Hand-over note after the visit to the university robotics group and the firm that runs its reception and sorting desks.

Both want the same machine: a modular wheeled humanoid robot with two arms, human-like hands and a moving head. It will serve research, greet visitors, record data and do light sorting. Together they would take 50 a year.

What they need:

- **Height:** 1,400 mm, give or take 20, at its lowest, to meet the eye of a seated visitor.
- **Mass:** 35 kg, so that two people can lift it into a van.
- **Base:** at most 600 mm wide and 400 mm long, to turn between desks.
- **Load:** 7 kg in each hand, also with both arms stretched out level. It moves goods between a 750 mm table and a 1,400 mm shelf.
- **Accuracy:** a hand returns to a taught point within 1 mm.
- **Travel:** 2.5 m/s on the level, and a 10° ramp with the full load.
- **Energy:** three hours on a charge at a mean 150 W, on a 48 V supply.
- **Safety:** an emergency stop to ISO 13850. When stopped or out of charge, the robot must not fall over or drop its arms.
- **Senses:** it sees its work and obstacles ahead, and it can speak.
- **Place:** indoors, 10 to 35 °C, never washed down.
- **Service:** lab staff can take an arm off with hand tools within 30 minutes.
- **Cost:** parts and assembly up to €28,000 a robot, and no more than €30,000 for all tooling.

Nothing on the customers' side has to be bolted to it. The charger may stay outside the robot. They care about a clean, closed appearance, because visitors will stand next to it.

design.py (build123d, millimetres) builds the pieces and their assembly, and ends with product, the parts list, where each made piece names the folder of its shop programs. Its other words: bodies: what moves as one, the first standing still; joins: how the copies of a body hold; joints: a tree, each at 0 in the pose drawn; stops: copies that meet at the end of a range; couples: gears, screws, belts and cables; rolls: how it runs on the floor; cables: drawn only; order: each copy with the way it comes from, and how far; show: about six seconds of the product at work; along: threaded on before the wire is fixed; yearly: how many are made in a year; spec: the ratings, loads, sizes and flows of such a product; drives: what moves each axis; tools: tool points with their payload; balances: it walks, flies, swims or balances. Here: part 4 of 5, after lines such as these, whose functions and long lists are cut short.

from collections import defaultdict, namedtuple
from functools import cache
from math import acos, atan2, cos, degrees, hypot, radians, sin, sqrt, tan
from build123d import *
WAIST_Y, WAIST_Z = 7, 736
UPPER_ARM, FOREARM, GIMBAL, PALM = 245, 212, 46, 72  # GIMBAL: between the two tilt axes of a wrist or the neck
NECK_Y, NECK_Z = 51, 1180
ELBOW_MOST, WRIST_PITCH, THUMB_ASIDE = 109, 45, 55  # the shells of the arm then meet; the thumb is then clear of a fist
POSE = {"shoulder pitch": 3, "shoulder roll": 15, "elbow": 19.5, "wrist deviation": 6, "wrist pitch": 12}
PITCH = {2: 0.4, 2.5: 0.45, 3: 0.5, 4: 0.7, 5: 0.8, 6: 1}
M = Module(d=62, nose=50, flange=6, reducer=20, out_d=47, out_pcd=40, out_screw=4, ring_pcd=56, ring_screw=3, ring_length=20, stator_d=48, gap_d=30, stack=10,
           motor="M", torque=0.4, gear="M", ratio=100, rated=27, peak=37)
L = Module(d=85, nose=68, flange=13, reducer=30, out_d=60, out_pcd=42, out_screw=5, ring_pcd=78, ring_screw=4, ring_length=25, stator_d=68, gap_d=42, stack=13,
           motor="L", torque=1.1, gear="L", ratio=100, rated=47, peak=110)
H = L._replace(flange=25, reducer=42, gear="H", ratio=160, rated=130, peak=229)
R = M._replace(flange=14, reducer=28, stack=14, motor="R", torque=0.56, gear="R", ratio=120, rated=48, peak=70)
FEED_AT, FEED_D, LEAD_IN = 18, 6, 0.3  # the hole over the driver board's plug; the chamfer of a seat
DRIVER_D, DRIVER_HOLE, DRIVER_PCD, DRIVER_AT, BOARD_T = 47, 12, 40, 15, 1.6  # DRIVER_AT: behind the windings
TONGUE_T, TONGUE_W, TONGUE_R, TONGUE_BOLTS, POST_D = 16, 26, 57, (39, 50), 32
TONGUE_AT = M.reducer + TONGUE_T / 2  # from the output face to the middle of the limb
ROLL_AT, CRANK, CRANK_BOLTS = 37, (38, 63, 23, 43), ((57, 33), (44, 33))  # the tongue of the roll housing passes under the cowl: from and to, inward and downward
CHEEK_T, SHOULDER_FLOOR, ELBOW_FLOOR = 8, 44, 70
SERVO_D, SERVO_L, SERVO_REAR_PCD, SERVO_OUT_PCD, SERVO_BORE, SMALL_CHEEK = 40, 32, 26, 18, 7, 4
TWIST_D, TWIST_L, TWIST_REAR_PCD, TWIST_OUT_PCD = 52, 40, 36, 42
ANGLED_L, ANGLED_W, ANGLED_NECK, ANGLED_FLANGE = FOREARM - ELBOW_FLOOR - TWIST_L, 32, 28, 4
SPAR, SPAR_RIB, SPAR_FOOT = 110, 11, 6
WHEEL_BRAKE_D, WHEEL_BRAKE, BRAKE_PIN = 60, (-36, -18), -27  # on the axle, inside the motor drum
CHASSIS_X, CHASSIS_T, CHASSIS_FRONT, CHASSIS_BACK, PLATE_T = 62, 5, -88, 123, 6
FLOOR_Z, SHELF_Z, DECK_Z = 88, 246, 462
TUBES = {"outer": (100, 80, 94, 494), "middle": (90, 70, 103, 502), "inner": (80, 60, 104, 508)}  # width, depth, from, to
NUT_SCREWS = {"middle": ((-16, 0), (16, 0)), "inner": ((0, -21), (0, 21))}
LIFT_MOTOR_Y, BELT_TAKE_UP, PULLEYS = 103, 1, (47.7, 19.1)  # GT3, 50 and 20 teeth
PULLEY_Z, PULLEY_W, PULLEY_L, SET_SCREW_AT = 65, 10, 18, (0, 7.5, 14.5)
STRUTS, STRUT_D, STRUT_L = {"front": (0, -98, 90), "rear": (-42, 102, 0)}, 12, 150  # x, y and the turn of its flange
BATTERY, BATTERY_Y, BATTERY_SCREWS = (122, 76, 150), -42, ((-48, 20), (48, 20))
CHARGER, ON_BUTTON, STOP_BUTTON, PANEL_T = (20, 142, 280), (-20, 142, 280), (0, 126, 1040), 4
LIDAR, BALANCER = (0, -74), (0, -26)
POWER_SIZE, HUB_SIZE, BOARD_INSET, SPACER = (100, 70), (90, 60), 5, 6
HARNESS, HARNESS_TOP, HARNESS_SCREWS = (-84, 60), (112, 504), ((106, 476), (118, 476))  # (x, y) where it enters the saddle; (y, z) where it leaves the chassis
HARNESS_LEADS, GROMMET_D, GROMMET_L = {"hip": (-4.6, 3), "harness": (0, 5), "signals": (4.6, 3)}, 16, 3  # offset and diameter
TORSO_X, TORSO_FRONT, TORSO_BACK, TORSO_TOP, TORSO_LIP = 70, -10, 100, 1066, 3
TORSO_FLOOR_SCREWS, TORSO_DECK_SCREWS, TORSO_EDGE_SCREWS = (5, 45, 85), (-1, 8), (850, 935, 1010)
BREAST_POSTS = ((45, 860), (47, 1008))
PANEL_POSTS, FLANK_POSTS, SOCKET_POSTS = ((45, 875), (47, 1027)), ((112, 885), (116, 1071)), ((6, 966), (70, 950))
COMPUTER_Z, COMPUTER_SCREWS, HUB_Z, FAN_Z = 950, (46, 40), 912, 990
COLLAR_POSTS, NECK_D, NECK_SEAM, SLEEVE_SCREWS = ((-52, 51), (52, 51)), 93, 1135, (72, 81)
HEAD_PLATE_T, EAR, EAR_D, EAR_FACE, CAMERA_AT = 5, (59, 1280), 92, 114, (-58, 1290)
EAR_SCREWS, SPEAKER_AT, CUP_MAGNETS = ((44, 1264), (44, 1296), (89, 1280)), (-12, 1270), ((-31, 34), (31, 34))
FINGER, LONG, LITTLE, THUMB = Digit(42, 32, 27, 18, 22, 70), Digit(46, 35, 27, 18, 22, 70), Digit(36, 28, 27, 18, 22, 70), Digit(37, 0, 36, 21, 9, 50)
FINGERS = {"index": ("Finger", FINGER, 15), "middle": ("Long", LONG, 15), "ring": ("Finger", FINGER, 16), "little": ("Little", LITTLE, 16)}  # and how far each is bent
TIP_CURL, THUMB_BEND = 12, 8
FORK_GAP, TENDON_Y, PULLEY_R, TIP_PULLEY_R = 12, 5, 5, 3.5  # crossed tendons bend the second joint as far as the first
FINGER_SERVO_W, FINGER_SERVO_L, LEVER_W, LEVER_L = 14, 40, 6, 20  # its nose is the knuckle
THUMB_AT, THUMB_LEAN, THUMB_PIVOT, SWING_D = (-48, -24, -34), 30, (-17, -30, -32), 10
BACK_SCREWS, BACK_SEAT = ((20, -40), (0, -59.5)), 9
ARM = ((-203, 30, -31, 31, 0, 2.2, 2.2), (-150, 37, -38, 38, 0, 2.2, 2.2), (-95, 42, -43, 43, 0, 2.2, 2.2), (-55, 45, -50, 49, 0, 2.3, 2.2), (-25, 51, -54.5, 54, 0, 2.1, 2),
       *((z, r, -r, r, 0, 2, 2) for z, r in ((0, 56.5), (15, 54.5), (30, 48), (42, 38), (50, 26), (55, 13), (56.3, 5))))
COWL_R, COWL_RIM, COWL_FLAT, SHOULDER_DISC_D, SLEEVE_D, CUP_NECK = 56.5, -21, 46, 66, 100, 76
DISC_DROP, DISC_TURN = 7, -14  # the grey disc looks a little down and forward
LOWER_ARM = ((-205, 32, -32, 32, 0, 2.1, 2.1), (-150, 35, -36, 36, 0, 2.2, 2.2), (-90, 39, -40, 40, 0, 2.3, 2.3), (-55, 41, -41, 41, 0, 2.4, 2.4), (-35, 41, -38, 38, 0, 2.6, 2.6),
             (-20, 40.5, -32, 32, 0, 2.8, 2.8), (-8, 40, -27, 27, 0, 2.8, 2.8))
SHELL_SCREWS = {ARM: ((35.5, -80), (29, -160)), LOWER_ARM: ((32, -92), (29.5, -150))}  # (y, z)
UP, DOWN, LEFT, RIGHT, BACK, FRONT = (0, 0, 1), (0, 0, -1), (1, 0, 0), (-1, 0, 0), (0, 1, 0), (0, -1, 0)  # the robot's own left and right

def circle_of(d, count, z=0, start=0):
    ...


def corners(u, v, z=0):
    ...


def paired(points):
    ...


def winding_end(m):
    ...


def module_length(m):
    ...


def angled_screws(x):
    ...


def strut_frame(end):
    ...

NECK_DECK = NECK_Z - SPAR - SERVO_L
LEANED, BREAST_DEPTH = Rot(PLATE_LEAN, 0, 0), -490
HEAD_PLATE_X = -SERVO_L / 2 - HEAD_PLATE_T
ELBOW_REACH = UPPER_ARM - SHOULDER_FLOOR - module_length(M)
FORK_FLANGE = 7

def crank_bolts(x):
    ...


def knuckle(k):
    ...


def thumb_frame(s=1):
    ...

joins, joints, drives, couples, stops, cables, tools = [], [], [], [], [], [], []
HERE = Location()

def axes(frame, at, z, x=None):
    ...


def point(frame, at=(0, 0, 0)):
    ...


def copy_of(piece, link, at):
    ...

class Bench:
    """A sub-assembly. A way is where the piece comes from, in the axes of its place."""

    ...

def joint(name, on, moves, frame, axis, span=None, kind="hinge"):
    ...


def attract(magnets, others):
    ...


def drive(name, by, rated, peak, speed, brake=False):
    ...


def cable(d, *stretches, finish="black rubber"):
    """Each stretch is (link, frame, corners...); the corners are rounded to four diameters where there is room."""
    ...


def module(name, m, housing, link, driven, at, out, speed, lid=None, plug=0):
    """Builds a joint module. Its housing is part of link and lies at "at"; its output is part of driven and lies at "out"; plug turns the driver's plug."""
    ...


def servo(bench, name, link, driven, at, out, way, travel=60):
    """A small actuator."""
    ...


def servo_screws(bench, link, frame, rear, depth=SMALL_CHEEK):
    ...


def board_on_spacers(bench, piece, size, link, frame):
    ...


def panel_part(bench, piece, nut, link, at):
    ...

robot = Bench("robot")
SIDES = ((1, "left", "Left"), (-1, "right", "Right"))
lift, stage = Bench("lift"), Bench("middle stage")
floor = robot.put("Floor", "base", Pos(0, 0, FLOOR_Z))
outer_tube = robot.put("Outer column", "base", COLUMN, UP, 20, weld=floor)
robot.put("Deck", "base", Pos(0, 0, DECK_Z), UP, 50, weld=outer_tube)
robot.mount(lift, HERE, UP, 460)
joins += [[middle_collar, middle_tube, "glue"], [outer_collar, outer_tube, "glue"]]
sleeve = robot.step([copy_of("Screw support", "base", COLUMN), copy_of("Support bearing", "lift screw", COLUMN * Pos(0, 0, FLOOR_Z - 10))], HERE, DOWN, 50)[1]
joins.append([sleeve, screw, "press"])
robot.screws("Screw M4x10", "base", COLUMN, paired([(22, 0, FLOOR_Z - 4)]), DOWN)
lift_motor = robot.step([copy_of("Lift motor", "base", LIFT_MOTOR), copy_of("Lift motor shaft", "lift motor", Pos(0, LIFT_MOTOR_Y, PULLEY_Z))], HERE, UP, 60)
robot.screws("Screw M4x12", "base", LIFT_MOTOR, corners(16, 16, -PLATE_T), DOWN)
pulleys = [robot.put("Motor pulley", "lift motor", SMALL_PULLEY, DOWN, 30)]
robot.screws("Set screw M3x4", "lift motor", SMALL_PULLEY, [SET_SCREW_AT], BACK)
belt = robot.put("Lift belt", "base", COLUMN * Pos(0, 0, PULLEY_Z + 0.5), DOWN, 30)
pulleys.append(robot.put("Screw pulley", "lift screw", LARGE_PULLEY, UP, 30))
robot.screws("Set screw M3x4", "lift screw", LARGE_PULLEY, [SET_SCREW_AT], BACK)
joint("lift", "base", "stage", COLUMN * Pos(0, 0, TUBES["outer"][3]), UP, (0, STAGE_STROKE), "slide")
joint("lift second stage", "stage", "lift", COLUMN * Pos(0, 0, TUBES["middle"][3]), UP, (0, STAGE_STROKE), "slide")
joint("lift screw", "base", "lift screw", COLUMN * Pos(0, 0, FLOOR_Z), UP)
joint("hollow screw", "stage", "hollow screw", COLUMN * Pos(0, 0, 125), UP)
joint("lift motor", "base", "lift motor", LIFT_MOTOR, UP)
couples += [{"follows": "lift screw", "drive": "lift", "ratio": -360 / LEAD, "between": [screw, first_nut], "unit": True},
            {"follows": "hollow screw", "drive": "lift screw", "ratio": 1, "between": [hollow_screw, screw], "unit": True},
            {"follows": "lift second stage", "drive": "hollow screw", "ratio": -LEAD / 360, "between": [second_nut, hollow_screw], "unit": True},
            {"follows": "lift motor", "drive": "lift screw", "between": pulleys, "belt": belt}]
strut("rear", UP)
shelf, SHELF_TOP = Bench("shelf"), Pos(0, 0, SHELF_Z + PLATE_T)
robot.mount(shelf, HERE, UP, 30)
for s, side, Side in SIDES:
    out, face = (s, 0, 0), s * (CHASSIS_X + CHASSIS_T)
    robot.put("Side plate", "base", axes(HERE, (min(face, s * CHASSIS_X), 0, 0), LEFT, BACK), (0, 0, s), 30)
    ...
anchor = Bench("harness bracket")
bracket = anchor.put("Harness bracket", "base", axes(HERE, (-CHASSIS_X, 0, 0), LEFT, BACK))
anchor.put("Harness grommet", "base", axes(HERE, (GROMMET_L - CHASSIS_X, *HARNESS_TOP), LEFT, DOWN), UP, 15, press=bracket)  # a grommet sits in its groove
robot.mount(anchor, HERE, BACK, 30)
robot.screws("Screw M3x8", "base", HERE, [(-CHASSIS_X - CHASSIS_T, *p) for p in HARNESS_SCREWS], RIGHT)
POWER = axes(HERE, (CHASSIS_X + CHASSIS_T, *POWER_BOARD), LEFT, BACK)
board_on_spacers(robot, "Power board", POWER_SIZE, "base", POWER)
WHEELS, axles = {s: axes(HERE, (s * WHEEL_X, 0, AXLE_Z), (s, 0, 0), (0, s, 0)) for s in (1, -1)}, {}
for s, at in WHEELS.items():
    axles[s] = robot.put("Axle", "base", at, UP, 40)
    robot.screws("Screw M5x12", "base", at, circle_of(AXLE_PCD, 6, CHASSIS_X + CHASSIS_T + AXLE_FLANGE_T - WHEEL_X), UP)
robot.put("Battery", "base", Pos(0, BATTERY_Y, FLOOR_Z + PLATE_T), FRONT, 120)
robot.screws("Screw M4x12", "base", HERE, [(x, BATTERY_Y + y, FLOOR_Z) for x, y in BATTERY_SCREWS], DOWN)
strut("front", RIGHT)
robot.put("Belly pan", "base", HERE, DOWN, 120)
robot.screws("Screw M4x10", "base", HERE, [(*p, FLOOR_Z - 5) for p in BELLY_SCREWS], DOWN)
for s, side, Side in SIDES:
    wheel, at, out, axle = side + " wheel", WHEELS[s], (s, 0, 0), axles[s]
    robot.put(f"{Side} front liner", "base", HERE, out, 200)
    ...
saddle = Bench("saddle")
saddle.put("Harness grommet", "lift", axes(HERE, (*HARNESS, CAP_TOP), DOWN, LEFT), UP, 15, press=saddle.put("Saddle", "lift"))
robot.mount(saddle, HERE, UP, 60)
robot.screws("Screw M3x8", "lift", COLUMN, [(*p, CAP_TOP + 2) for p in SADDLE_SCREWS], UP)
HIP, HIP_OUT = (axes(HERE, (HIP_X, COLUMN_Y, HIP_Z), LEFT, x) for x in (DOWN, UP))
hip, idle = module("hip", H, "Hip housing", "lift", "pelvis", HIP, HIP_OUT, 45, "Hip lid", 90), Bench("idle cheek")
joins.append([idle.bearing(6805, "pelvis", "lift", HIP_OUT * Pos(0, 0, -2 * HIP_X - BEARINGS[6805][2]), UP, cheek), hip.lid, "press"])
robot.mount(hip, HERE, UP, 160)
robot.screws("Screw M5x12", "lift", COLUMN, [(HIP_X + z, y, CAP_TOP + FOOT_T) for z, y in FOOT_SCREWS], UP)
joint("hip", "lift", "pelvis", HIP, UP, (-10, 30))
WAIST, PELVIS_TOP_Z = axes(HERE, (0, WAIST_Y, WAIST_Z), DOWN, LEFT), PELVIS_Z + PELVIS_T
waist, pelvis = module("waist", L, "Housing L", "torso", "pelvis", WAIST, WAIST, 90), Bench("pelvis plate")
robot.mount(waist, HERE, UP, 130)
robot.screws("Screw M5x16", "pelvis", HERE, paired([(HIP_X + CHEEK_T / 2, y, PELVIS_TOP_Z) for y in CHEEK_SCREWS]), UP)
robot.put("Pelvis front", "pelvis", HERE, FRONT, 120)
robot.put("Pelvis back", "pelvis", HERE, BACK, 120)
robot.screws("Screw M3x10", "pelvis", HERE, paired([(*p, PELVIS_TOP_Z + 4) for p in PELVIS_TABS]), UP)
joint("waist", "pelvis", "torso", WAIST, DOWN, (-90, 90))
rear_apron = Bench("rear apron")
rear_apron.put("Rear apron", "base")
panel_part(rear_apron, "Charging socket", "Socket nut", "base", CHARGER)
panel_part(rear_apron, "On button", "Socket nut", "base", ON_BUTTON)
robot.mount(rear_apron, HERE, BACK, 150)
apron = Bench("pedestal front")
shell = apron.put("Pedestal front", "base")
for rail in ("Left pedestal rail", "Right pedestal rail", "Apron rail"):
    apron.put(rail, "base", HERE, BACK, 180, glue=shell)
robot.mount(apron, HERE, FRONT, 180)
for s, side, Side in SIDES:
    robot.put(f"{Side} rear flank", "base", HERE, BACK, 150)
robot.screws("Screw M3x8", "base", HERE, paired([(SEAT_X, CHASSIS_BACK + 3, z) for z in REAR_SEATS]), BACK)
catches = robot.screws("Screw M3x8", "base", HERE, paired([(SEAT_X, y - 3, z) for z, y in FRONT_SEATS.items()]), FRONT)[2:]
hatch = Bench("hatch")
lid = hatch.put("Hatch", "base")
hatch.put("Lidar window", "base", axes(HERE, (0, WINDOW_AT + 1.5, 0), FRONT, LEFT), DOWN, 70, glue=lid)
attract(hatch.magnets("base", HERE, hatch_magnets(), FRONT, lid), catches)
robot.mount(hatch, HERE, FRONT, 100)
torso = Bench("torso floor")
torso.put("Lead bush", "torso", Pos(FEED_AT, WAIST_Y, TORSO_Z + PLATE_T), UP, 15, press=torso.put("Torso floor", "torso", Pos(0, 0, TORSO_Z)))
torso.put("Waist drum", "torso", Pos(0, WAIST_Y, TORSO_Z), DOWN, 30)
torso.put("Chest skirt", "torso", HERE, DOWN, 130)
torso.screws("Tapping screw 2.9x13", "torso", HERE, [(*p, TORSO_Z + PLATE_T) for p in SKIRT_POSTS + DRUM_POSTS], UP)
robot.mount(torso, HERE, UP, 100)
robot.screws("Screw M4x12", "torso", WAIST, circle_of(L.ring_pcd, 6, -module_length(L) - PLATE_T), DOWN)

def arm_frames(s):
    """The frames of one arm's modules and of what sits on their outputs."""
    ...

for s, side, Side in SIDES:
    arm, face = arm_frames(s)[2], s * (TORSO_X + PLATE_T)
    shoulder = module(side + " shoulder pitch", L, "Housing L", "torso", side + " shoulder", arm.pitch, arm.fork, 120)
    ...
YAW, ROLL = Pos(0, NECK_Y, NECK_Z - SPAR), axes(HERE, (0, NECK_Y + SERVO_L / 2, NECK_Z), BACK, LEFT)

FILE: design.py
NOD, HEAD_PLATE = axes(HERE, (SERVO_L / 2, NECK_Y, NECK_Z + GIMBAL), LEFT, UP), axes(HERE, (HEAD_PLATE_X, 0, 0), LEFT, BACK)
NECK_LINK, neck, deck = axes(HERE, (0, NECK_Y, NECK_Z), DOWN, LEFT), Bench("neck"), Bench("torso deck")
servo(neck, "neck yaw", "torso", "neck", YAW, YAW, UP)
neck.put("Spar", "neck", YAW, UP, 20)
servo_screws(neck, "neck", YAW, False, SPAR_FOOT)
servo(neck, "neck roll", "neck", "neck link", ROLL, ROLL, UP)
servo_screws(neck, "neck", ROLL, True)
gimbal = neck.put("Gimbal link", "neck link", NECK_LINK, DOWN, 50)
servo_screws(neck, "neck link", ROLL, False)
neck.put("Throat", "neck link", HERE, UP, 70, glue=gimbal)
servo(neck, "neck pitch", "head", "neck link", NOD, NOD, LEFT)
servo_screws(neck, "neck link", NOD, False)
neck.put("Neck sleeve", "neck", YAW, DOWN, 160)
neck.screws("Screw M3x10", "neck", YAW, [(0, -SERVO_L / 2 - SMALL_CHEEK - 3, z) for z in SLEEVE_SCREWS], FRONT)
deck.put("Torso deck", "torso", Pos(0, 0, NECK_DECK - PLATE_T))
deck.put("Neck collar", "torso", HERE, UP, 20)
deck.screws("Tapping screw 2.9x13", "torso", HERE, [(*p, NECK_DECK - PLATE_T) for p in COLLAR_POSTS], DOWN)
deck.mount(neck, HERE, UP, 110)
servo_screws(deck, "torso", YAW, True, PLATE_T)
robot.mount(deck, HERE, UP, 80)
for s, side, Side in SIDES:
    robot.screws("Screw M4x12", "torso", HERE, [(s * (TORSO_X + PLATE_T), y, NECK_DECK - PLATE_T / 2) for y in TORSO_DECK_SCREWS], (s, 0, 0))
joint("neck yaw", "torso", "neck", YAW, UP, (-90, 90))
joint("neck roll", "neck", "neck link", ROLL, UP, (-20, 20))
joint("neck pitch", "neck link", "head", NOD, UP, (-35, 25))  # the chin then lies on the collar

front_wall, rear_wall = Bench("front wall"), Bench("rear wall")
FRONT_WALL, REAR_WALL = axes(HERE, (0, TORSO_FRONT, 0), FRONT, LEFT), axes(HERE, (0, TORSO_BACK + 3, 0), FRONT, LEFT)
front_wall.put("Front wall", "torso", FRONT_WALL)
front_wall.put("Computer", "torso", FRONT_WALL * Pos(0, COMPUTER_Z, 2), UP, 20)
front_wall.screws("Screw M3x8", "torso", FRONT_WALL * Pos(0, COMPUTER_Z), corners(*COMPUTER_SCREWS), DOWN)
robot.mount(front_wall, HERE, (0, -1, 0.3), 130)
robot.screws("Screw M3x8", "torso", FRONT_WALL, paired([(TORSO_X + PLATE_T / 2, z, 2) for z in TORSO_EDGE_SCREWS]), UP)
for s, side, Side in SIDES:
    robot.put(f"{Side} front chest", "torso", HERE, (0.5 * s, -1, 0), 160)
robot.screws("Tapping screw 2.9x9.5", "torso", FRONT_WALL, paired([(*p, 0) for p in FLANK_POSTS]), DOWN)
rear_wall.put("Rear wall", "torso", REAR_WALL)
HUB = REAR_WALL * Pos(0, HUB_Z, 3)
board_on_spacers(rear_wall, "Chest board", HUB_SIZE, "torso", HUB)
rear_wall.put("Fan", "torso", REAR_WALL * Pos(0, FAN_Z, 3), UP, 20)
rear_wall.screws("Screw M3x14", "torso", REAR_WALL * Pos(0, FAN_Z, 13), corners(16, 16)[::3], UP)
robot.mount(rear_wall, HERE, (0, 1, 0.8), 70)
robot.screws("Screw M3x8", "torso", REAR_WALL, paired([(TORSO_X + PLATE_T / 2, z, 0) for z in TORSO_EDGE_SCREWS]), DOWN)
breast = Bench("breast plate")
shell = breast.put("Breast plate", "torso", LEANED.inverse())
for rail in ("Lower breast rail", "Upper breast rail"):
    breast.put(rail, "torso", HERE, BACK, 160, glue=shell)
robot.mount(breast, LEANED.inverse(), FRONT, 160)
robot.screws("Tapping screw 2.9x9.5", "torso", FRONT_WALL, paired([(*p, 0) for p in BREAST_POSTS]), DOWN)
back_plate = Bench("back plate")
back_plate.put("Yoke", "torso", HERE, (0, -1, 0.5), 40, glue=back_plate.put("Back plate", "torso"))
panel_part(back_plate, "Stop button", "Button nut", "torso", STOP_BUTTON)
robot.put("Left rear chest", "torso", HERE, BACK, 130)
robot.put("Right rear chest", "torso", HERE, BACK, 130)
robot.mount(back_plate, HERE, (0, 1, 0.15), 100)
robot.screws("Screw M3x6", "torso", REAR_WALL, paired([(*p, -3) for p in PANEL_POSTS + FLANK_POSTS]), DOWN)

skull, CAMERA = Bench("head plate"), axes(HERE, (0, *CAMERA_AT), FRONT, LEFT)
frame = skull.put("Head plate", "head", HEAD_PLATE)
skull.put("Speaker", "head", HEAD_PLATE * Pos(*SPEAKER_AT, HEAD_PLATE_T), UP, 20, glue=frame)
robot.mount(skull, HERE, UP, 60)
servo_screws(robot, "head", NOD, True, HEAD_PLATE_T)
helmet, ear_magnets = Bench("head shell"), []
shell = helmet.put("Head shell", "head")
brow = helmet.put("Brow rail", "head", HERE, (0, -0.45, -0.9), 150, glue=shell)
chin = helmet.put("Chin rail", "head", HERE, (0, -0.3, 0.95), 150, glue=shell)
for s, side, Side in SIDES:
    ear = helmet.put(f"{Side} ear", "head", HERE, (s, 0, 0), 140, glue=shell)
    ear_magnets += helmet.magnets("head", HERE, [(s * (EAR_FACE - 3.5), *EAR)], (-s, 0, 0), ear)
robot.mount(helmet, HERE, UP, 190)
robot.screws("Tapping screw 2.9x16", "head", HERE, [(3 - SERVO_L / 2, *p) for p in EAR_SCREWS], LEFT)
for (s, side, Side), magnet in zip(SIDES, ear_magnets):
    at, cap = axes(HERE, (s * (EAR_FACE - 2), *EAR), (s, 0, 0), UP), Bench(side + " ear disc")
    attract(cap.magnets("head", at, [(0, 0, -1.5)], UP, cap.put("Ear disc", "head", at)), [magnet])
    robot.mount(cap, at, UP, 30)
robot.put("Camera", "head", CAMERA, UP, 70)
robot.screws("Screw M3x20", "head", CAMERA, [(HEAD_PLATE_X + HEAD_PLATE_T / 2, dz, 14) for dz in (-7, 7)], UP)
joins.append([robot.put("Visor", "head", HERE, FRONT, 100, glue=brow), chin, "glue"])


def tendon(anchor, segment, follower, start, length, y, radius):
    """Two strands of steel rope that cross inside a segment, from the pulley before it to the pulley behind it; start is the segment's frame."""
    for way in (1, -1):
        wrap = [(way * cos(radians(a)), sin(radians(a))) for a in (45, 0)]
        free = (segment, start, *((u * radius, y, v * radius) for u, v in wrap), *((-u * PULLEY_R, y, -length - v * PULLEY_R) for u, v in wrap[::-1]))
        cable(0.6, (anchor, start, (0, y, radius)), free, (follower, start, (0, y, -length - PULLEY_R)), finish="blackened steel")


def digit(name, kind, shape, bend, link, frame, carrier):
    """A finger or thumb on its servo, built aside."""
    bench, root = Bench(name), frame * Rot(0, bend, 0)
    case, lever = bench.step([copy_of("Finger servo", link, frame), copy_of("Finger servo lever", name, root)], frame, UP, 0)
    joins.append([case, carrier, "glue"])
    joint(name, link, name, frame, BACK, (-bend, shape.most - bend))
    if name.endswith(("index", "middle", "thumb")):
        joints[-1]["after"] = {name.split()[0] + " thumb swing": THUMB_ASIDE}
    drive(name, (case, lever), 0.4, 0.8, 150)
    segment = bench.put(kind + " root", name, root, DOWN, 30, glue=lever)
    chain = [(kind + " middle", " middle segment", shape.root, shape.curl, -TENDON_Y, PULLEY_R), ("Finger tip", " tip", shape.middle, TIP_CURL, TENDON_Y, TIP_PULLEY_R)] if shape.middle else \
        [("Thumb tip", " tip", shape.root, shape.curl, -TENDON_Y, PULLEY_R)]
    anchor, before, start = link, name, root
    for piece, suffix, length, curl, y, radius in chain:
        moves, at = name + suffix, start * Pos(0, 0, -length) * Rot(0, curl, 0)
        follower = bench.put(piece, moves, at, DOWN, 30)
        bench.put("Dowel 3x16", before, axes(at, (0, -8, 0), BACK), UP, 25, glue=segment)
        joint(moves, before, moves, at, BACK)
        couples.append({"follows": moves, "drive": before, "ratio": radius / PULLEY_R, "cable": True})
        tendon(anchor, before, moves, start, length, y, radius)
        anchor, before, start, segment = before, moves, at, follower
    return bench


def hand(s, side, Side, arm):
    link, bench, turned = side + " hand", Bench(side + " hand"), Rot(0, 0, 90 - 90 * s)
    palm = bench.put(f"{Side} palm", link, arm.hand)
    bench.put("Hand controller", link, arm.hand * turned, LEFT, 30, glue=palm)
    for k, (finger, (kind, shape, bend)) in enumerate(FINGERS.items()):
        bench.mount(digit(f"{side} {finger}", kind, shape, bend, link, arm.hand * knuckle(k) * turned, palm), arm.hand, DOWN, 50)
    servo(bench, side + " wrist pitch", link, side + " wrist", arm.nod, arm.cheek, UP, 70)
    servo_screws(bench, link, arm.nod, True)
    ball_link, thumb = side + " thenar", Bench(side + " thenar")
    frame, pivot = arm.hand * thumb_frame(s), arm.hand * Pos(s * THUMB_PIVOT[0], *THUMB_PIVOT[1:])
    thenar = thumb.put(f"{Side} thenar", ball_link, arm.hand)
    swing = thumb.step([copy_of("Swing servo", ball_link, pivot), copy_of("Swing shaft", link, pivot * Pos(0, 0, -8))], pivot, DOWN, 50)
    thumb.mount(digit(side + " thumb", "Thumb", THUMB, THUMB_BEND, ball_link, frame, thenar), frame, DOWN, 50)
    bench.mount(thumb, arm.hand, UP, 60)
    joins.extend([[swing[0], thenar, "glue"], [swing[1], palm, "glue"]])
    joint(side + " thumb swing", link, ball_link, pivot, (0, 0, s), (0, 60))
    drive(side + " thumb swing", swing, 0.3, 0.6, 150)
    (x, y, z), top = THUMB_PIVOT, FINGER_SERVO_L - PALM
    for core in (-0.45, 0.45):
        at = arm.hand * Pos(0, core)
        for k in range(4):
            across_hand = knuckle(k).position.Y
            cable(0.8, (link, at, (s * 12, across_hand * 0.4, top + 2), (s * 12, across_hand * 0.4, top + 5), (0, across_hand, top + 5), (0, across_hand, top)))
        lead = (link, at, (s * 12, -14, top + 2), (s * 12, -14, top + 5), (s * 4, -23, top + 5), (s * 2, -23, -3), (s * (x + 7), y + 3.5, -3))
        cable(0.8, lead, (ball_link, at, (s * (x - 11), y + 3.5, -3)))
        cable(0.8, lead, (ball_link, at, (s * x, y + 2, -3), (s * x, y, z + 24)))
    tools.append({"on": palm, "at": point(arm.hand, (-s * 22, 0, -60)), "payload_kg": 7})
    return bench

for s, side, Side in SIDES:
    upper, fore, arm = arm_frames(s)
    shoulder, limb, elbow, forearm, spar, wrist = (f"{side} {n}" for n in ("shoulder", "upper arm", "elbow post", "forearm", "spar", "wrist"))
    out = (s, 0, 0)
    fork = robot.put(f"{Side} shoulder fork", shoulder, arm.fork, UP, 20)
    robot.screws("Screw M5x16", shoulder, arm.fork, circle_of(L.out_pcd, 6, FORK_FLANGE), UP)
    robot.put(f"{Side} shoulder sleeve", shoulder, arm.fork, UP, 70, glue=fork)

    lower = Bench(side + " forearm")
    lower.put("Elbow bracket", forearm, arm.crank)
    twist = lower.unit([("Twist case", forearm), ("Twist output", spar)], arm.forearm, UP, 60)
    lower.screws("Sunk screw M3x12", forearm, arm.forearm, circle_of(TWIST_REAR_PCD, 4, -TWIST_L - CHEEK_T, 45), DOWN)
    angled = lower.step([copy_of("Angled case", spar, arm.wrist), copy_of("Angled output", wrist, arm.link)], arm.wrist, DOWN, 20)
    lower.screws("Screw M3x10", spar, arm.wrist, circle_of(TWIST_OUT_PCD, 4, ANGLED_L - ANGLED_FLANGE), DOWN)
    drive(side + " forearm twist", twist, 7.5, 19, 180)
    drive(side + " wrist deviation", angled, 6, 12, 180)
    lower.put("Wrist cuff", spar, arm.wrist, DOWN, 60, glue=angled[0])
    gimbal = lower.put("Gimbal link", wrist, arm.link * Rot(0, 0, 90), DOWN, 50)
    lower.screws("Sunk screw M3x8", wrist, arm.link, angled_screws(ANGLED_W / 2 + SMALL_CHEEK), LEFT)
    lower.put("Wrist collar", wrist, arm.link, DOWN, 80, glue=gimbal)
    lower.mount(hand(s, side, Side, arm), arm.link, DOWN, 60)
    servo_screws(lower, wrist, arm.cheek, False)
    lower.put(f"{Side} hand back", side + " hand", arm.hand, out, 50)
    lower.screws("Tapping screw 2.9x9.5", side + " hand", arm.hand, [(s * (BACK_SEAT - 3), *p) for p in BACK_SCREWS], (-s, 0, 0))

    whole = module(side + " arm twist", M, "Housing M", limb, elbow, arm.twist, arm.post, 150)
    whole.put("Shoulder bracket", limb, arm.bracket, RIGHT, 20)
    whole.screws("Screw M3x14", limb, arm.twist, circle_of(M.ring_pcd, 6, -module_length(M) - CHEEK_T), DOWN)
    whole.put("Elbow fork", elbow, arm.post, UP, 20)
    whole.screws("Screw M4x14", elbow, arm.post, circle_of(M.out_pcd, 6, FORK_FLANGE), UP)
    whole.mount(module(side + " shoulder roll", R, f"{Side} roll housing", shoulder, limb, arm.roll, arm.bracket, 120, "Roll lid"), arm.roll, DOWN, 80)
    whole.screws("Screw M4x12", limb, arm.bracket, circle_of(M.out_pcd, 6, CHEEK_T - 4), UP)
    whole.mount(module(side + " elbow", M, "Hinge housing", elbow, forearm, arm.elbow, arm.crank, 150, "Elbow cap"), upper, DOWN, 40)
    whole.screws("Screw M5x25", elbow, arm.post, [(0, POST_D / 2 - 5, ELBOW_REACH - r) for r in TONGUE_BOLTS], BACK)
    whole.mount(lower, fore, out, 80)
    whole.screws("Screw M4x12", forearm, arm.crank, circle_of(M.out_pcd, 6, CHEEK_T - 4), UP)
    for stem, rows, link, frame, gripped in (("upper arm", ARM, limb, upper, whole.case), ("forearm", LOWER_ARM, forearm, fore, twist[0])):
        inner = whole.put(f"{Side} inner {stem}", link, frame, (-s, 0, 0), 60, clamp=gripped)
        outer = whole.put(f"{Side} outer {stem}", link, frame, out, 60, clamp=gripped, snap=inner)
        whole.screws("Tapping screw 2.9x9.5", link, frame, [(-3 * s, y, z) for y, z in SHELL_SCREWS[rows]], (-s, 0, 0))
    whole.put("Elbow disc", forearm, axes(fore, (s * (TONGUE_AT + CHEEK_T + 3.5), 0, 0), out), UP, 20, glue=outer)
    white, dark, seats = Bench(side + " cowl"), Bench(side + " shoulder cup"), [(s * COWL_RIM, *p) for p in CUP_MAGNETS]
    cowl, cup = white.put(f"{Side} cowl", limb, upper), dark.put(f"{Side} shoulder cup", limb, upper)
    attract(white.magnets(limb, upper, seats, out, cowl), dark.magnets(limb, upper, seats, (-s, 0, 0), cup))
    whole.mount(white, upper, (s, 0, 0.35), 100)
    whole.mount(dark, upper, (-s, 0, 0), 50)
    whole.screws("Screw M3x10", limb, upper, [(0, M.d / 2 + 3.5, CHEEK_T / 2 - SHOULDER_FLOOR)], BACK)
    whole.put("Shoulder disc", limb, axes(upper * Rot(0, s * DISC_DROP, s * DISC_TURN), (s * (COWL_FLAT - 1), 0, 0), out), UP, 20, glue=cowl)
    robot.mount(whole, arm.fork, UP, 120)
    robot.screws("Screw M5x25", shoulder, arm.fork, crank_bolts(s * (POST_D / 2 - 5)), out)

    joint(side + " shoulder pitch", "torso", shoulder, arm.pitch, (0, 0, -s), (POSE["shoulder pitch"] - 45, POSE["shoulder pitch"] + 135))
    joint(side + " shoulder roll", shoulder, limb, arm.roll, (0, 0, s), (-POSE["shoulder roll"], 90 - POSE["shoulder roll"]))
    joint(side + " arm twist", limb, elbow, arm.twist, (0, 0, s), (-160, 160))
    joint(side + " elbow", elbow, forearm, arm.elbow, (0, 0, -s), (-POSE["elbow"], ELBOW_MOST - POSE["elbow"]))
    joint(side + " forearm twist", forearm, spar, arm.forearm, (0, 0, s), (-160, 160))
    joint(side + " wrist deviation", spar, wrist, arm.wrist, LEFT, (-25 - POSE["wrist deviation"], 45 - POSE["wrist deviation"]))
    joint(side + " wrist pitch", wrist, side + " hand", arm.nod, (0, 0, s), (-WRIST_PITCH - POSE["wrist pitch"], WRIST_PITCH - POSE["wrist pitch"]))


# ---------------------------------------------------------------- electrics
# Rails
#   48 V, 30 A: battery (13S3P, 48 V 560 Wh; the on button switches its output) -> power board, fuse 30 A -> each wheel, fuse 15 A; charged through the socket, a fuse of 5 A and a diode
#   48 V drives, 25 A: the rail above, behind the relay, whose coil is fed through the stop button -> lift 7 A, hip 7 A, harness 15 A
#       -> chest board: each arm 7 A, waist 7 A, neck 3 A
#   48 V standby, fuse 5 A, ahead of the relay -> the stop loop and the three converters
#   12 V, 1.5 A: converter on the power board -> the two parking struts, side by side on one plug
#   5 V, 1 A: converter on the power board -> balance controller -> lidar
#   12 V, 5 A: converter on the chest board -> computer (-> camera, loudspeaker) and fan
# Stop: the button opens the relay, and the brakes of the joints close. The wheels go on balancing while both struts run down to the floor (5 s), one before and
#   Switching off, and a battery that runs low, take the same steps.
# Drivers
#   wheels: a wheel driver each (48 V, 8 A rated, 30 A peak), cooled by the side plate; phases, Hall sensors and encoder in one cable through the axle;
#       its brake output (48 V) holds the wheel brake open, by a lead of its own
#   lift: the servo's own driver, brake and encoder; one cable from the power board
#   hip, waist, shoulder pitch and roll, arm twist, elbow: the joint driver in each module (48 V, 6.5 A from the bus, 20 A peak in a phase), which also
#       holds the brake open and reads both encoder rings; a tap from the bus
#   forearm twist, wrist, neck: the actuator's own driver and encoders; a tap from the bus
#   fingers and thumb swing: the hand controller (12 V 3 A), a lead to each servo
#   A bus cable carries 48 V and CAN; the signal harness carries CAN, the standby rail and the stop loop.
#   The charger is a unit outside the robot, 54.6 V 3 A.
BATTERY_SOCKET = FLOOR_Z + PLATE_T + BATTERY[2] - 8
POWER_PLUGS = {"battery": (-30, -24), "left wheel": (-6, -24), "right wheel": (12, -24), "lift": (30, -24), "harness": (30, 22), "signals": (30, 29.4), "hip": (34.8, 8.5), "charger": (42, 0), "strut": (8, 26), "balance": (-20, 26)}
HUB_PLUGS = {"harness": (0, -20), "signals": (22, -21), "waist": (-22, -20), "left arm": (31, 0), "right arm": (-31, 0), "neck": (0, 21), "computer": (-22, 21), "fan": (14, 21), "stop": (26, 21)}


def plug(places_of, name, clear):
    """The mouth of a plug on a board, and a point in front of it."""
    return [(*places_of[name], SPACER + BOARD_T + h) for h in (6, clear)]


def to_power(name, clear=24):
    return ("base", POWER, *plug(POWER_PLUGS, name, clear)[::-1])


def from_hub(name, clear=28):
    return ("torso", HUB, *plug(HUB_PLUGS, name, clear))


def to_driver(link, at, m, clear=16):
    """Through the lid, onto the plug of a joint driver."""
    return (link, at, (FEED_AT, 0, -module_length(m) - clear), (FEED_AT, 0, winding_end(m) - DRIVER_AT - BOARD_T - 2))


def to_hinge_driver(link, at, m, way=1):
    """Through the wall of a hinge housing, to the driver's plug (1) or from it (-1)."""
    return (link, at, *((x, way, winding_end(m) - 18) for x in (m.d / 2 + 7, DRIVER_D / 2 - 1)[::way]))


def past_gimbal(spar, link, end, first, second):
    """Beside the two tilt actuators, through the hole in their link."""
    return (spar, first, (-21, 8, 34), (-23, 9, 0)), (link, first, (-15, 12, -18), (-11, 13, -27)), (end, second, (-10, 20, 12), (-10, 23, -4))


cable(5, ("base", HERE, (40, BATTERY_Y - 14, BATTERY_SOCKET), (40, BATTERY_Y - 14, 290), (46, -12, 322), (98, 0, 334)), to_power("battery", 28))
cable(4, ("base", HERE, (83, 10, 275), (100, 10, 275), (104, 24, 340)), to_power("left wheel", 28))
cable(4, ("base", HERE, (-83, 10, 305), (-100, 10, 305), (-98, 0, 340), (-52, -10, 340), (52, -10, 340), (96, 22, 342)), to_power("right wheel", 26))
for s, at in WHEELS.items():
    cable(4, ("base", HERE, (s * 78, 0, 270), (s * 78, 0, 245), (s * 87, 0, 220)), ("base", at, (0, 30, -83), (0, -2, -83), (0, -2.5, 3), (0, 26, 3), (0, 39, 3.4)))
    cable(2, ("base", HERE, (s * 78, 6, 270), (s * 78, 6, 245), (s * 87, 6, 220)), ("base", at, (s * 6, 18, -83), (s * 6, 18, WHEEL_BRAKE[0])))
cable(4, ("base", HERE, (28, LIFT_MOTOR_Y, 204), (90, LIFT_MOTOR_Y - 6, 204), (98, 80, 330)), to_power("lift", 26))
FRONT_STRUT, REAR_STRUT = (strut_frame(end).position + (0, 0, STRUT_L) for end in STRUTS)
cable(3, ("base", HERE, REAR_STRUT, REAR_STRUT + (0, 0, 16), (88, 98, 262), (108, 70, 380), (100, 50, 440)), to_power("strut"))
cable(3, ("base", HERE, FRONT_STRUT + (-11, 0, -8), (-57, -98, 236), (-57, -92, 258), (-57, 102, 258), REAR_STRUT + (-4, 0, 14), REAR_STRUT + (-4, 0, 0)))
cable(3, ("base", HERE, Vector(CHARGER) - (0, 16, 0), (CHARGER[0], 96, CHARGER[2]), (92, 94, 300), (94, 90, 380)), to_power("charger"))
cable(2, ("base", HERE, Vector(ON_BUTTON) - (0, 16, 0), (ON_BUTTON[0], 96, ON_BUTTON[2]), (-56, 90, 280), (-56, -10, 280), (-40, BATTERY_Y - 14, 280), (-40, BATTERY_Y - 14, BATTERY_SOCKET)))
cable(3, ("base", HERE, (0, BALANCER[1] - 10, 266), (0, BALANCER[1] - 10, 300), (44, -16, 312), (104, -10, 312), (106, -8, 400)), to_power("balance"))
cable(2, ("base", HERE, (0, LIDAR[1] + 19, 266), (0, LIDAR[1] + 27, 266), (-5, BALANCER[1] - 20, 282), (-5, BALANCER[1] - 10, 282), (-5, BALANCER[1] - 10, 266)))


def up_the_lift(name):
    """The harness rolls in a loop beside the column; a grommet grips each end of the loop."""
    dx = HARNESS_LEADS[name][0]
    x, y, z = HARNESS[0] + dx, HARNESS_TOP[0], HARNESS_TOP[1] - dx
    return (("base", POWER, *plug(POWER_PLUGS, name, 34 + dx)), ("base", HERE, (100 + dx, 100, 470), (60, y, z), (x, y, z), (x, y, 420)),
            ("stage", HERE, (x, y, 182), (x, HARNESS[1], 182)), ("lift", HERE, (x, HARNESS[1], 550)))


for name, in_bore in (("harness", -1.6), ("signals", 2.6)):
    dx, d = HARNESS_LEADS[name]
    cable(d, *up_the_lift(name), ("lift", HERE, (HARNESS[0] + dx, 50, 636 + dx)), ("pelvis", HERE, (-26, 42, 642 + dx), (in_bore, WAIST_Y, 646), (in_bore, WAIST_Y, 730)),
          ("torso", HERE, (in_bore, WAIST_Y, 870)), ("torso", HUB, *plug(HUB_PLUGS, name, 40)[::-1]))
cable(HARNESS_LEADS["hip"][1], *up_the_lift("hip"), ("lift", HERE, (-72, 92, 584)), ("lift", HIP, *((0, y, winding_end(H) - 18) for y in (H.d / 2 + 12, DRIVER_D / 2 - 1))))
cable(3, from_hub("waist"), to_driver("torso", WAIST, L, 40))
cable(4, from_hub("computer"), ("torso", HERE, (-22, 20, 960), (-22, TORSO_FRONT - 2, 960)))
for dx in (-1.25, 1.25):
    cable(1.2, ("torso", HUB * Pos(dx, 0), *plug(HUB_PLUGS, "fan", 18)), ("torso", Pos(dx, 0), (18, 78, 974), (18, 90, 974)))
    cable(1.2, ("torso", HUB * Pos(dx, 0), *plug(HUB_PLUGS, "stop", 18)), ("torso", Pos(dx, 0), (28, 80, 1010), (14, 84, 1044), (dx, 92, 1044), (dx, 105, 1044)))
HEAD_FRAME = NECK_LINK * Pos(0, 0, -GIMBAL)
cable(3, ("torso", HERE, (10, TORSO_FRONT - 2, 1000), (6, NECK_Y, 1000), (0, NECK_Y, 1030)), ("neck", HERE, (0, NECK_Y, 1100)), *past_gimbal("neck", "neck link", "head", NECK_LINK, HEAD_FRAME),
      ("head", HERE, (8, 10, 1250), (8, -36, CAMERA_AT[1]), (8, *CAMERA_AT)))
for dz in (-1, 1):
    cable(1.2, ("head", Pos(0, 0, dz), (20, *CAMERA_AT), (20, -40, CAMERA_AT[1]), (14, *SPEAKER_AT), (HEAD_PLATE_X + HEAD_PLATE_T + 14, *SPEAKER_AT)))
cable(2, from_hub("neck", 24), ("torso", HERE, (28, 34, 1010), (30, 30, 1046), (14, NECK_Y - 14, 1046)))
for s, side, Side in SIDES:
    upper, fore, arm = arm_frames(s)
    shoulder, limb, elbow, forearm, spar, wrist = (f"{side} {n}" for n in ("shoulder", "upper arm", "elbow post", "forearm", "spar", "wrist"))
    pitched, face, rear = upper * Rot(0, s * POSE["shoulder roll"], 0), -ROLL_AT - CHEEK_T - 5, module_length(R) - ROLL_AT
    cable(3, from_hub(side + " arm", 34), ("torso", arm.pitch, (0, 0, -module_length(L) - 40), (0, 0, -60)),
          (shoulder, pitched, (-s * 60, 0, 0), (-s * 58, 19, -26), (-s * 42, 19, -26), (-s * 37, rear - 4.5, 1.5), (-s * 25, rear - 4.5, 1.5), (-s * 15, rear + 7, 0), (0, rear + 8, 0)),
          (limb, upper, (0, face, 0), (0, face, -33.3), (0, 0, -33.3)), (elbow, arm.post, (0, 0, ELBOW_REACH - 63), (0, 23, ELBOW_REACH - 63), (0, 23, ELBOW_REACH - 42)),
          (elbow, upper * Pos(0, 0, -UPPER_ARM), (-s * 16, 33, 24)), (forearm, fore, (-s * 8, 38, -12), (0, 20, -42), (0, 0, -44), (0, 0, -80)),
          (spar, arm.wrist, (0, 0, ANGLED_L - 13), (-19, 0, ANGLED_L - 13), (-18.5, 0, 20)), (wrist, arm.link, (-19, 4, -10), (-13, 11, -19), (-13, 11, -27), (-14.5, 22, -38), (0, 23, -GIMBAL)),
          (side + " hand", arm.hand, (0, -23, 0), (s * 2, -23, -28), (s * 12, -8, -27), (s * 12, -8, -30)))
    cable(3, ("torso", HUB, (s * 31, 4, 13.6), (s * 31, 4, 28)), to_driver("torso", arm.pitch, L, 26))
    cable(2, (shoulder, pitched, (-s * 44, 21, -24)), to_hinge_driver(shoulder, arm.roll, R))
    cable(2, (limb, upper, (0, -24, -33.3), (8, -14, -33.3)), to_driver(limb, arm.twist, M, 11))
    cable(2, (limb, arm.twist, (FEED_AT, 2, winding_end(M) - DRIVER_AT - BOARD_T - 2), *((x, 2, -module_length(M) - 13) for x in (FEED_AT, 2))),
          (elbow, arm.post, (2, 0, ELBOW_REACH - 63), (2, 23, ELBOW_REACH - 63), (2, 23, ELBOW_REACH - 39)), to_hinge_driver(elbow, arm.elbow, M))
    cable(2, to_hinge_driver(elbow, arm.elbow, M, -1), (elbow, upper * Pos(0, 0, -UPPER_ARM), (-s * 20, 30, 32), (-s * 20, 36, 20)), (forearm, fore, (-s * 12, 39, -12), (0, 31, -46), (0, 32, -78), (0, TWIST_D / 2, -78)))
    cable(1.5, (spar, arm.wrist, (-19, 2, 70), (-21, 8, 60), (-ANGLED_W / 2, 8, 56)))
    cable(1.5, (side + " hand", arm.hand, (0, -23, -4), (s * 5, -22, -4), (s * 2, -SERVO_L / 2, -2)))
cable(1.5, ("neck", NECK_LINK, (0, 2.3, SPAR + 4), (0, 2.3, SPAR - 24), (-6, 8, 40), (-6, 8, 19)))
cable(1.5, ("neck", NECK_LINK, (-19, 12, 6), (-24, 13, 2)), ("neck link", NECK_LINK, (-17, 14, -18), (-13, 14, -27)), ("head", HEAD_FRAME, (-13, 22, 11), (-10, 24, 2), (-10, 19.9, 0)))


# ---------------------------------------------------------------- materials, finishes and bought units
ALUMINIUM, STRONG, NYLON, RESIN = "aluminium 6061-T6", "aluminium 7075-T6", "PA12", "resin"
WHITE, DARK, GREY, BLACK, BOARD = "#eeede9 paint", "#2e2e30 plastic", "#8d8b88 paint", "black plastic", "green plastic"
ANODISED, HARD, BRIGHT, STEEL, BLACKENED = "black anodised", "grey anodised", "aluminium", "steel", "blackened steel"
REDUCER_M, REDUCER_L = (f"strain wave reducer size {size}, {m.ratio}:1, flat light unit with crossed roller bearing" for m, size in ((M, 17), (L, 25)))
REDUCER_R, REDUCER_H = (f"strain wave reducer size {size}, {m.ratio}:1, full-length high-torque light unit with crossed roller bearing" for m, size in ((R, 17), (H, 25)))
MOTOR_M, MOTOR_R, MOTOR_L = (f"frameless motor {m.stator_d} x {m.stack}, 48 V {watts} W, {m.torque} N m" for m, watts in ((M, 130), (R, 180), (L, 300)))
BRAKE = "spring-applied brake 46 mm, 48 V 4 W, 1 N m"
ACTUATOR = "hollow shaft servo actuator 40 x 32, 48 V 25 W, with size 11 strain wave gear 100:1, encoder and driver"
TWISTER = "hollow shaft servo actuator 52 x 40, 48 V 40 W, with size 14 strain wave gear 100:1, encoder and driver"
ANGLED = "right-angle servo actuator 32 x 102, 48 V 40 W, with planetary and hypoid gear 150:1, encoder and driver"
HUB_MOTOR, WHEEL_STOP = "frameless outrunner motor 120 x 20, 48 V 350 W, 10 N m", "spring-applied tooth brake 60 mm, 48 V 5 W, 25 N m"
BALL_SCREW, SUPPORT = "telescopic ball screw 12 and 20 x 5, stroke 550", "screw support unit 8 mm with paired angular contact bearings"
LIFT_SERVO = "servo motor 40 mm, 48 V 150 W, 0.48 N m, with brake, multi-turn encoder and driver"
STRUT_SERVO = "linear actuator 12 V 8 W, 200 N, stroke 100, self-locking, with end switches"
FINGER_SERVO, SWING_SERVO = "micro worm gear servo 14 x 47, 12 V 3 W", "micro gear servo 10 mm, 12 V 2 W"


def made(name, material, finish):
    return {"folder": name.lower().replace(" ", "_"), "material": material, "finish": finish}


def bought(name, grams, finish, threads=()):
    return {"bought": name, "grams": grams, "finish": finish, **({"threads": threads} if threads else {})}


def fine_thread(male, d, low, high):
    return [{"male": male, "d": d, "pitch": 1, "from": [0, 0, low], "to": [0, 0, high]}]


def tapped(points, way, size, depth):
    return [{"male": False, "d": size, "pitch": PITCH[size], "from": list(p), "to": list(Vector(p) + Vector(way) * depth)} for p in points]


pieces = {
    "Reducer ring M": bought(REDUCER_M, 150, BLACKENED),
    "Reducer output M": bought(REDUCER_M, 140, STEEL, tapped(circle_of(M.out_pcd, 6), DOWN, M.out_screw, 2 * M.out_screw + 1)),
    "Wave generator M": bought(REDUCER_M, 40, STEEL),
    "Stator M": bought(MOTOR_M, 70, "copper"),
    "Rotor M": bought(MOTOR_M, 30, STEEL),
    "Housing M": made("Housing M", ALUMINIUM, ANODISED),
    "Rotor shaft M": made("Rotor shaft M", "stainless steel 303", STEEL),
    "End shield M": made("End shield M", ALUMINIUM, BRIGHT),
    "Cable tube M": made("Cable tube M", "stainless steel 304", STEEL),
    "Lid M": made("Lid M", ALUMINIUM, ANODISED),
    "Reducer ring R": bought(REDUCER_R, 205, BLACKENED),
    "Reducer output R": bought(REDUCER_R, 185, STEEL, tapped(circle_of(R.out_pcd, 6), DOWN, R.out_screw, 2 * R.out_screw + 1)),
    "Wave generator R": bought(REDUCER_R, 50, STEEL),
    "Stator R": bought(MOTOR_R, 92, "copper"),
    "Rotor R": bought(MOTOR_R, 42, STEEL),
    "Rotor shaft R": made("Rotor shaft R", "stainless steel 303", STEEL),
    "Cable tube R": made("Cable tube R", "stainless steel 304", STEEL),
    "Reducer ring L": bought(REDUCER_L, 440, BLACKENED),
    "Reducer output L": bought(REDUCER_L, 270, STEEL, tapped(circle_of(L.out_pcd, 6), DOWN, L.out_screw, 2 * L.out_screw + 1)),
    "Wave generator L": bought(REDUCER_L, 95, STEEL),
    "Stator L": bought(MOTOR_L, 170, "copper"),
    "Rotor L": bought(MOTOR_L, 75, STEEL),
    "Housing L": made("Housing L", ALUMINIUM, ANODISED),
    "Rotor shaft L": made("Rotor shaft L", "stainless steel 303", STEEL),
    "End shield L": made("End shield L", ALUMINIUM, BRIGHT),
    "Cable tube L": made("Cable tube L", "stainless steel 304", STEEL),
    "Lid L": made("Lid L", ALUMINIUM, ANODISED),
    "Reducer ring H": bought(REDUCER_H, 580, BLACKENED),
    "Reducer output H": bought(REDUCER_H, 370, STEEL, tapped(circle_of(H.out_pcd, 6), DOWN, H.out_screw, 2 * H.out_screw + 1)),
    "Wave generator H": bought(REDUCER_H, 130, STEEL),
    "Cable tube H": made("Cable tube H", "stainless steel 304", STEEL),
    "Hinge housing": made("Hinge housing", ALUMINIUM, ANODISED),
    "Left roll housing": made("Left roll housing", ALUMINIUM, ANODISED),
    "Right roll housing": made("Right roll housing", ALUMINIUM, ANODISED),
    "Roll lid": made("Roll lid", NYLON, BLACK),
    "Hip housing": made("Hip housing", ALUMINIUM, ANODISED),
    "Hip lid": made("Hip lid", ALUMINIUM, ANODISED),
    "Brake": bought(BRAKE, 45, STEEL),
    "Brake disc": bought(BRAKE, 10, STEEL),
    "Motor encoder ring": bought("magnetic encoder ring 24 x 15, 17 bit", 3, BLACK),
    "Output encoder ring": bought("magnetic encoder ring 16 x 10, 19 bit", 2, BLACK),
    "Joint driver": made("Joint driver", "FR4", BOARD),
    "Power board": made("Power board", "FR4", BOARD),
    "Chest board": made("Chest board", "FR4", BOARD),
    "Outer ring 6802": {"bought": "BEARING 6802"},
    "Inner ring 6802": {"bought": "BEARING 6802"},
    "Outer ring 6805": {"bought": "BEARING 6805"},
    "Inner ring 6805": {"bought": "BEARING 6805"},
    "Outer ring 6004": {"bought": "BEARING 6004"},
    "Inner ring 6004": {"bought": "BEARING 6004"},
    "Outer ring 6005": {"bought": "BEARING 6005"},
    "Inner ring 6005": {"bought": "BEARING 6005"},
    "Actuator case": bought(ACTUATOR, 140, ANODISED, tapped(circle_of(SERVO_REAR_PCD, 4, -SERVO_L, 45), UP, 3, 6)),
    "Actuator output": bought(ACTUATOR, 30, BLACKENED, tapped(circle_of(SERVO_OUT_PCD, 4, 0, 45), DOWN, 3, 6)),
    "Twist case": bought(TWISTER, 270, ANODISED, tapped(circle_of(TWIST_REAR_PCD, 4, -TWIST_L, 45), UP, 3, 6)),
    "Twist output": bought(TWISTER, 60, BLACKENED, tapped(circle_of(TWIST_OUT_PCD, 4), DOWN, 3, 7)),
    "Angled case": bought(ANGLED, 290, ANODISED),
    "Angled output": bought(ANGLED, 25, BLACKENED, tapped(angled_screws(ANGLED_W / 2), RIGHT, 3, 6)),
    "Tyre": bought("microcellular polyurethane tyre 342 x 76", 850, "#3a3a3a rubber"),
    "Rim": made("Rim", "aluminium 5052-H32", "#c9c7c2 paint"),
    "Wheel cover": made("Wheel cover", "ABS", "#eeede9 plastic"),
    "Cover post": made("Cover post", NYLON, BLACK),
    "Cover magnet": {"bought": "MAGNET 8x3"},
    "Hub flange": made("Hub flange", ALUMINIUM, ANODISED),
    "Hub drum": made("Hub drum", ALUMINIUM, ANODISED),
    "Axle": made("Axle", STRONG, BRIGHT),
    "Hub stator": bought(HUB_MOTOR, 750, "copper"),
    "Hub rotor": bought(HUB_MOTOR, 270, STEEL),
    "Wheel brake": bought(WHEEL_STOP, 220, BLACKENED),
    "Wheel brake ring": bought(WHEEL_STOP, 45, STEEL),
    "Wheel encoder ring": bought("magnetic encoder ring 96 x 86", 25, BLACK),
    "Wheel sensor ring": bought("Hall sensor and encoder ring for a hub motor, 5 V", 12, BOARD),
    "Axle washer": made("Axle washer", "stainless steel 304", STEEL),
    "Side plate": made("Side plate", ALUMINIUM, BRIGHT),
    "Floor": made("Floor", ALUMINIUM, BRIGHT),
    "Shelf": made("Shelf", ALUMINIUM, BRIGHT),
    "Deck": made("Deck", ALUMINIUM, BRIGHT),
    "Inner foot": made("Inner foot", ALUMINIUM, HARD),
    "Middle foot": made("Middle foot", ALUMINIUM, HARD),
    "Column cap": made("Column cap", ALUMINIUM, HARD),
    "Pelvis plate": made("Pelvis plate", ALUMINIUM, BRIGHT),
    "Torso floor": made("Torso floor", ALUMINIUM, BRIGHT),
    "Torso side": made("Torso side", ALUMINIUM, BRIGHT),
    "Torso deck": made("Torso deck", ALUMINIUM, BRIGHT),
    "Front wall": made("Front wall", ALUMINIUM, BRIGHT),
    "Rear wall": made("Rear wall", ALUMINIUM, BRIGHT),
    "Head plate": made("Head plate", ALUMINIUM, BRIGHT),
    "Harness bracket": made("Harness bracket", ALUMINIUM, BRIGHT),
    "Driven cheek": made("Driven cheek", ALUMINIUM, ANODISED),
    "Idle cheek": made("Idle cheek", ALUMINIUM, ANODISED),
    "Outer column": made("Outer column", "aluminium 6063-T6", BRIGHT),
    "Middle column": made("Middle column", "aluminium 6063-T6", HARD),
    "Inner column": made("Inner column", "aluminium 6063-T6", HARD),
    "Outer collar": made("Outer collar", NYLON, BLACK),
    "Middle collar": made("Middle collar", NYLON, BLACK),
    "Middle shoe": made("Middle shoe", NYLON, BLACK),
    "Inner shoe": made("Inner shoe", NYLON, BLACK),
    "Lift screw": bought(BALL_SCREW, 290, STEEL),
    "Hollow screw": bought(BALL_SCREW, 400, STEEL),
    "First nut": bought(BALL_SCREW, 75, STEEL, tapped([(*p, TUBES["middle"][2]) for p in NUT_SCREWS["middle"]], UP, 4, 9)),
    "Second nut": bought(BALL_SCREW, 115, STEEL),
    "Screw support": bought(SUPPORT, 60, BLACKENED),
    "Support bearing": bought(SUPPORT, 18, STEEL),
    "Lift motor": bought(LIFT_SERVO, 660, BLACK, tapped(corners(16, 16), UP, 4, 8)),
    "Lift motor shaft": bought(LIFT_SERVO, 22, STEEL),
    "Screw pulley": bought("timing pulley GT3, 50 teeth, bore 8", 52, BRIGHT, tapped([(0, 8, SET_SCREW_AT[2])], FRONT, 3, 4)),
    "Motor pulley": bought("timing pulley GT3, 20 teeth, bore 8", 10, BRIGHT, tapped([(0, 8, SET_SCREW_AT[2])], FRONT, 3, 4)),
    "Lift belt": bought("timing belt GT3 234 x 9", 5, "black rubber"),
    "Strut case": bought(STRUT_SERVO, 130, BLACK, tapped([(0, y, 0) for y in (-14, 14)], UP, 3, 8)),
    "Strut rod": bought(STRUT_SERVO, 45, BLACKENED),
    "Battery": bought("lithium-ion battery 13S3P, 48 V 560 Wh, with protection, thermistor and switch input", 2900, "blue plastic", tapped([(*p, 0) for p in BATTERY_SCREWS], UP, 4, 8)),
    "Lidar": bought("lidar 5 V 1 W", 45, BLACK),
    "Balance controller": bought("balance controller with inertial sensor, 5 V 1 W", 35, BLACK),
    "Wheel driver": bought("brushless motor driver 48 V 30 A with brake output", 70, BLACK),
    "Charging socket": bought("charging socket 54.6 V 5 A", 10, STEEL, fine_thread(True, 12, -16, 0)),
    "On button": bought("latching push button 12 mm", 8, BLACK, fine_thread(True, 12, -16, 0)),
    "Socket nut": bought("lock nut M12 x 1", 2, STEEL, fine_thread(False, 12, 0, 3)),
    "Button nut": bought("lock nut M16 x 1", 2.5, STEEL, fine_thread(False, 16, 0, 3)),
    "Stop button": bought("emergency stop button 16 mm, two break contacts", 25, "red plastic", fine_thread(True, 16, -21, 0)),
    "Spacer": bought("nylon spacer M3 x 6", 0.2, BLACK),
    "Harness grommet": bought("split rubber grommet 16 mm for three cables", 1.5, "black rubber"),
    "Cheek bush": bought("nylon snap bush 18 mm", 1, BLACK),
    "Lead bush": bought("rubber grommet 6 mm", 0.2, "black rubber"),
    "Magnet": {"bought": "MAGNET 6x3"},
    "Computer": bought("embedded computer with heat sink, 12 V 40 W", 380, BLACK, tapped(corners(*COMPUTER_SCREWS), UP, 3, 7)),
    "Fan": bought("fan 40 x 10, 12 V 1 W", 15, BLACK),
    "Camera": bought("4K stereo camera, 5 V 3 W", 60, BLACK),
    "Speaker": bought("loudspeaker 38 mm, 4 ohm 3 W", 25, BLACK),
    "Pedestal front": made("Pedestal front", "ABS", WHITE),
    "Left pedestal rail": made("Left pedestal rail", NYLON, BLACK),
    "Right pedestal rail": made("Right pedestal rail", NYLON, BLACK),
    "Apron rail": made("Apron rail", NYLON, BLACK),
    "Left rear flank": made("Left rear flank", NYLON, WHITE),
    "Right rear flank": made("Right rear flank", NYLON, WHITE),
    "Rear apron": made("Rear apron", RESIN, WHITE),
    "Hatch": made("Hatch", NYLON, WHITE),
    "Lidar window": made("Lidar window", "acrylic", "#b9b7b2 plastic"),
    "Left front liner": made("Left front liner", NYLON, DARK),
    "Right front liner": made("Right front liner", NYLON, DARK),
    "Left rear liner": made("Left rear liner", NYLON, DARK),
    "Right rear liner": made("Right rear liner", NYLON, DARK),
    "Motor drum": made("Motor drum", RESIN, DARK),
    "Belly pan": made("Belly pan", RESIN, DARK),
    "Saddle": made("Saddle", NYLON, DARK),
    "Waist post": made("Waist post", ALUMINIUM, "polished aluminium"),
    "Pelvis front": made("Pelvis front", NYLON, WHITE),
    "Pelvis back": made("Pelvis back", NYLON, WHITE),
    "Left hip arch": made("Left hip arch", NYLON, DARK),
    "Right hip arch": made("Right hip arch", NYLON, DARK),
    "Pelvis deck": made("Pelvis deck", RESIN, DARK),
    "Breast plate": made("Breast plate", "ABS", WHITE),
    "Lower breast rail": made("Lower breast rail", NYLON, BLACK),
    "Upper breast rail": made("Upper breast rail", NYLON, BLACK),
    "Back plate": made("Back plate", RESIN, WHITE),
    "Yoke": made("Yoke", NYLON, WHITE),
    "Left front chest": made("Left front chest", NYLON, WHITE),
    "Right front chest": made("Right front chest", NYLON, WHITE),
    "Left rear chest": made("Left rear chest", NYLON, WHITE),
    "Right rear chest": made("Right rear chest", NYLON, WHITE),
    "Chest skirt": made("Chest skirt", RESIN, WHITE),
    "Waist drum": made("Waist drum", NYLON, DARK),
    "Left socket ring": made("Left socket ring", NYLON, DARK),
    "Right socket ring": made("Right socket ring", NYLON, DARK),
    "Neck collar": made("Neck collar", NYLON, DARK),
    "Neck sleeve": made("Neck sleeve", NYLON, DARK),
    "Head shell": made("Head shell", "PA6", WHITE),
    "Brow rail": made("Brow rail", NYLON, BLACK),
    "Chin rail": made("Chin rail", NYLON, BLACK),
    "Visor": made("Visor", "PC", "#08080a plastic"),
    "Left ear": made("Left ear", NYLON, DARK),
    "Right ear": made("Right ear", NYLON, DARK),
    "Ear disc": made("Ear disc", RESIN, GREY),
    "Shoulder disc": made("Shoulder disc", RESIN, GREY),
    "Elbow disc": made("Elbow disc", RESIN, GREY),
    "Left shoulder fork": made("Left shoulder fork", STRONG, ANODISED),
    "Right shoulder fork": made("Right shoulder fork", STRONG, ANODISED),
    "Elbow fork": made("Elbow fork", STRONG, ANODISED),
    "Shoulder bracket": made("Shoulder bracket", STRONG, ANODISED),
    "Elbow bracket": made("Elbow bracket", ALUMINIUM, ANODISED),
    "Spar": made("Spar", STRONG, ANODISED),
    "Gimbal link": made("Gimbal link", STRONG, ANODISED),
    "Left shoulder sleeve": made("Left shoulder sleeve", NYLON, DARK),
    "Right shoulder sleeve": made("Right shoulder sleeve", NYLON, DARK),
    "Left shoulder cup": made("Left shoulder cup", NYLON, DARK),
    "Right shoulder cup": made("Right shoulder cup", NYLON, DARK),
    "Throat": made("Throat", NYLON, DARK),
    "Left cowl": made("Left cowl", NYLON, WHITE),
    "Right cowl": made("Right cowl", NYLON, WHITE),
    "Left outer upper arm": made("Left outer upper arm", NYLON, WHITE),
    "Right outer upper arm": made("Right outer upper arm", NYLON, WHITE),
    "Left inner upper arm": made("Left inner upper arm", NYLON, WHITE),
    "Right inner upper arm": made("Right inner upper arm", NYLON, WHITE),
    "Left outer forearm": made("Left outer forearm", NYLON, WHITE),
    "Right outer forearm": made("Right outer forearm", NYLON, WHITE),
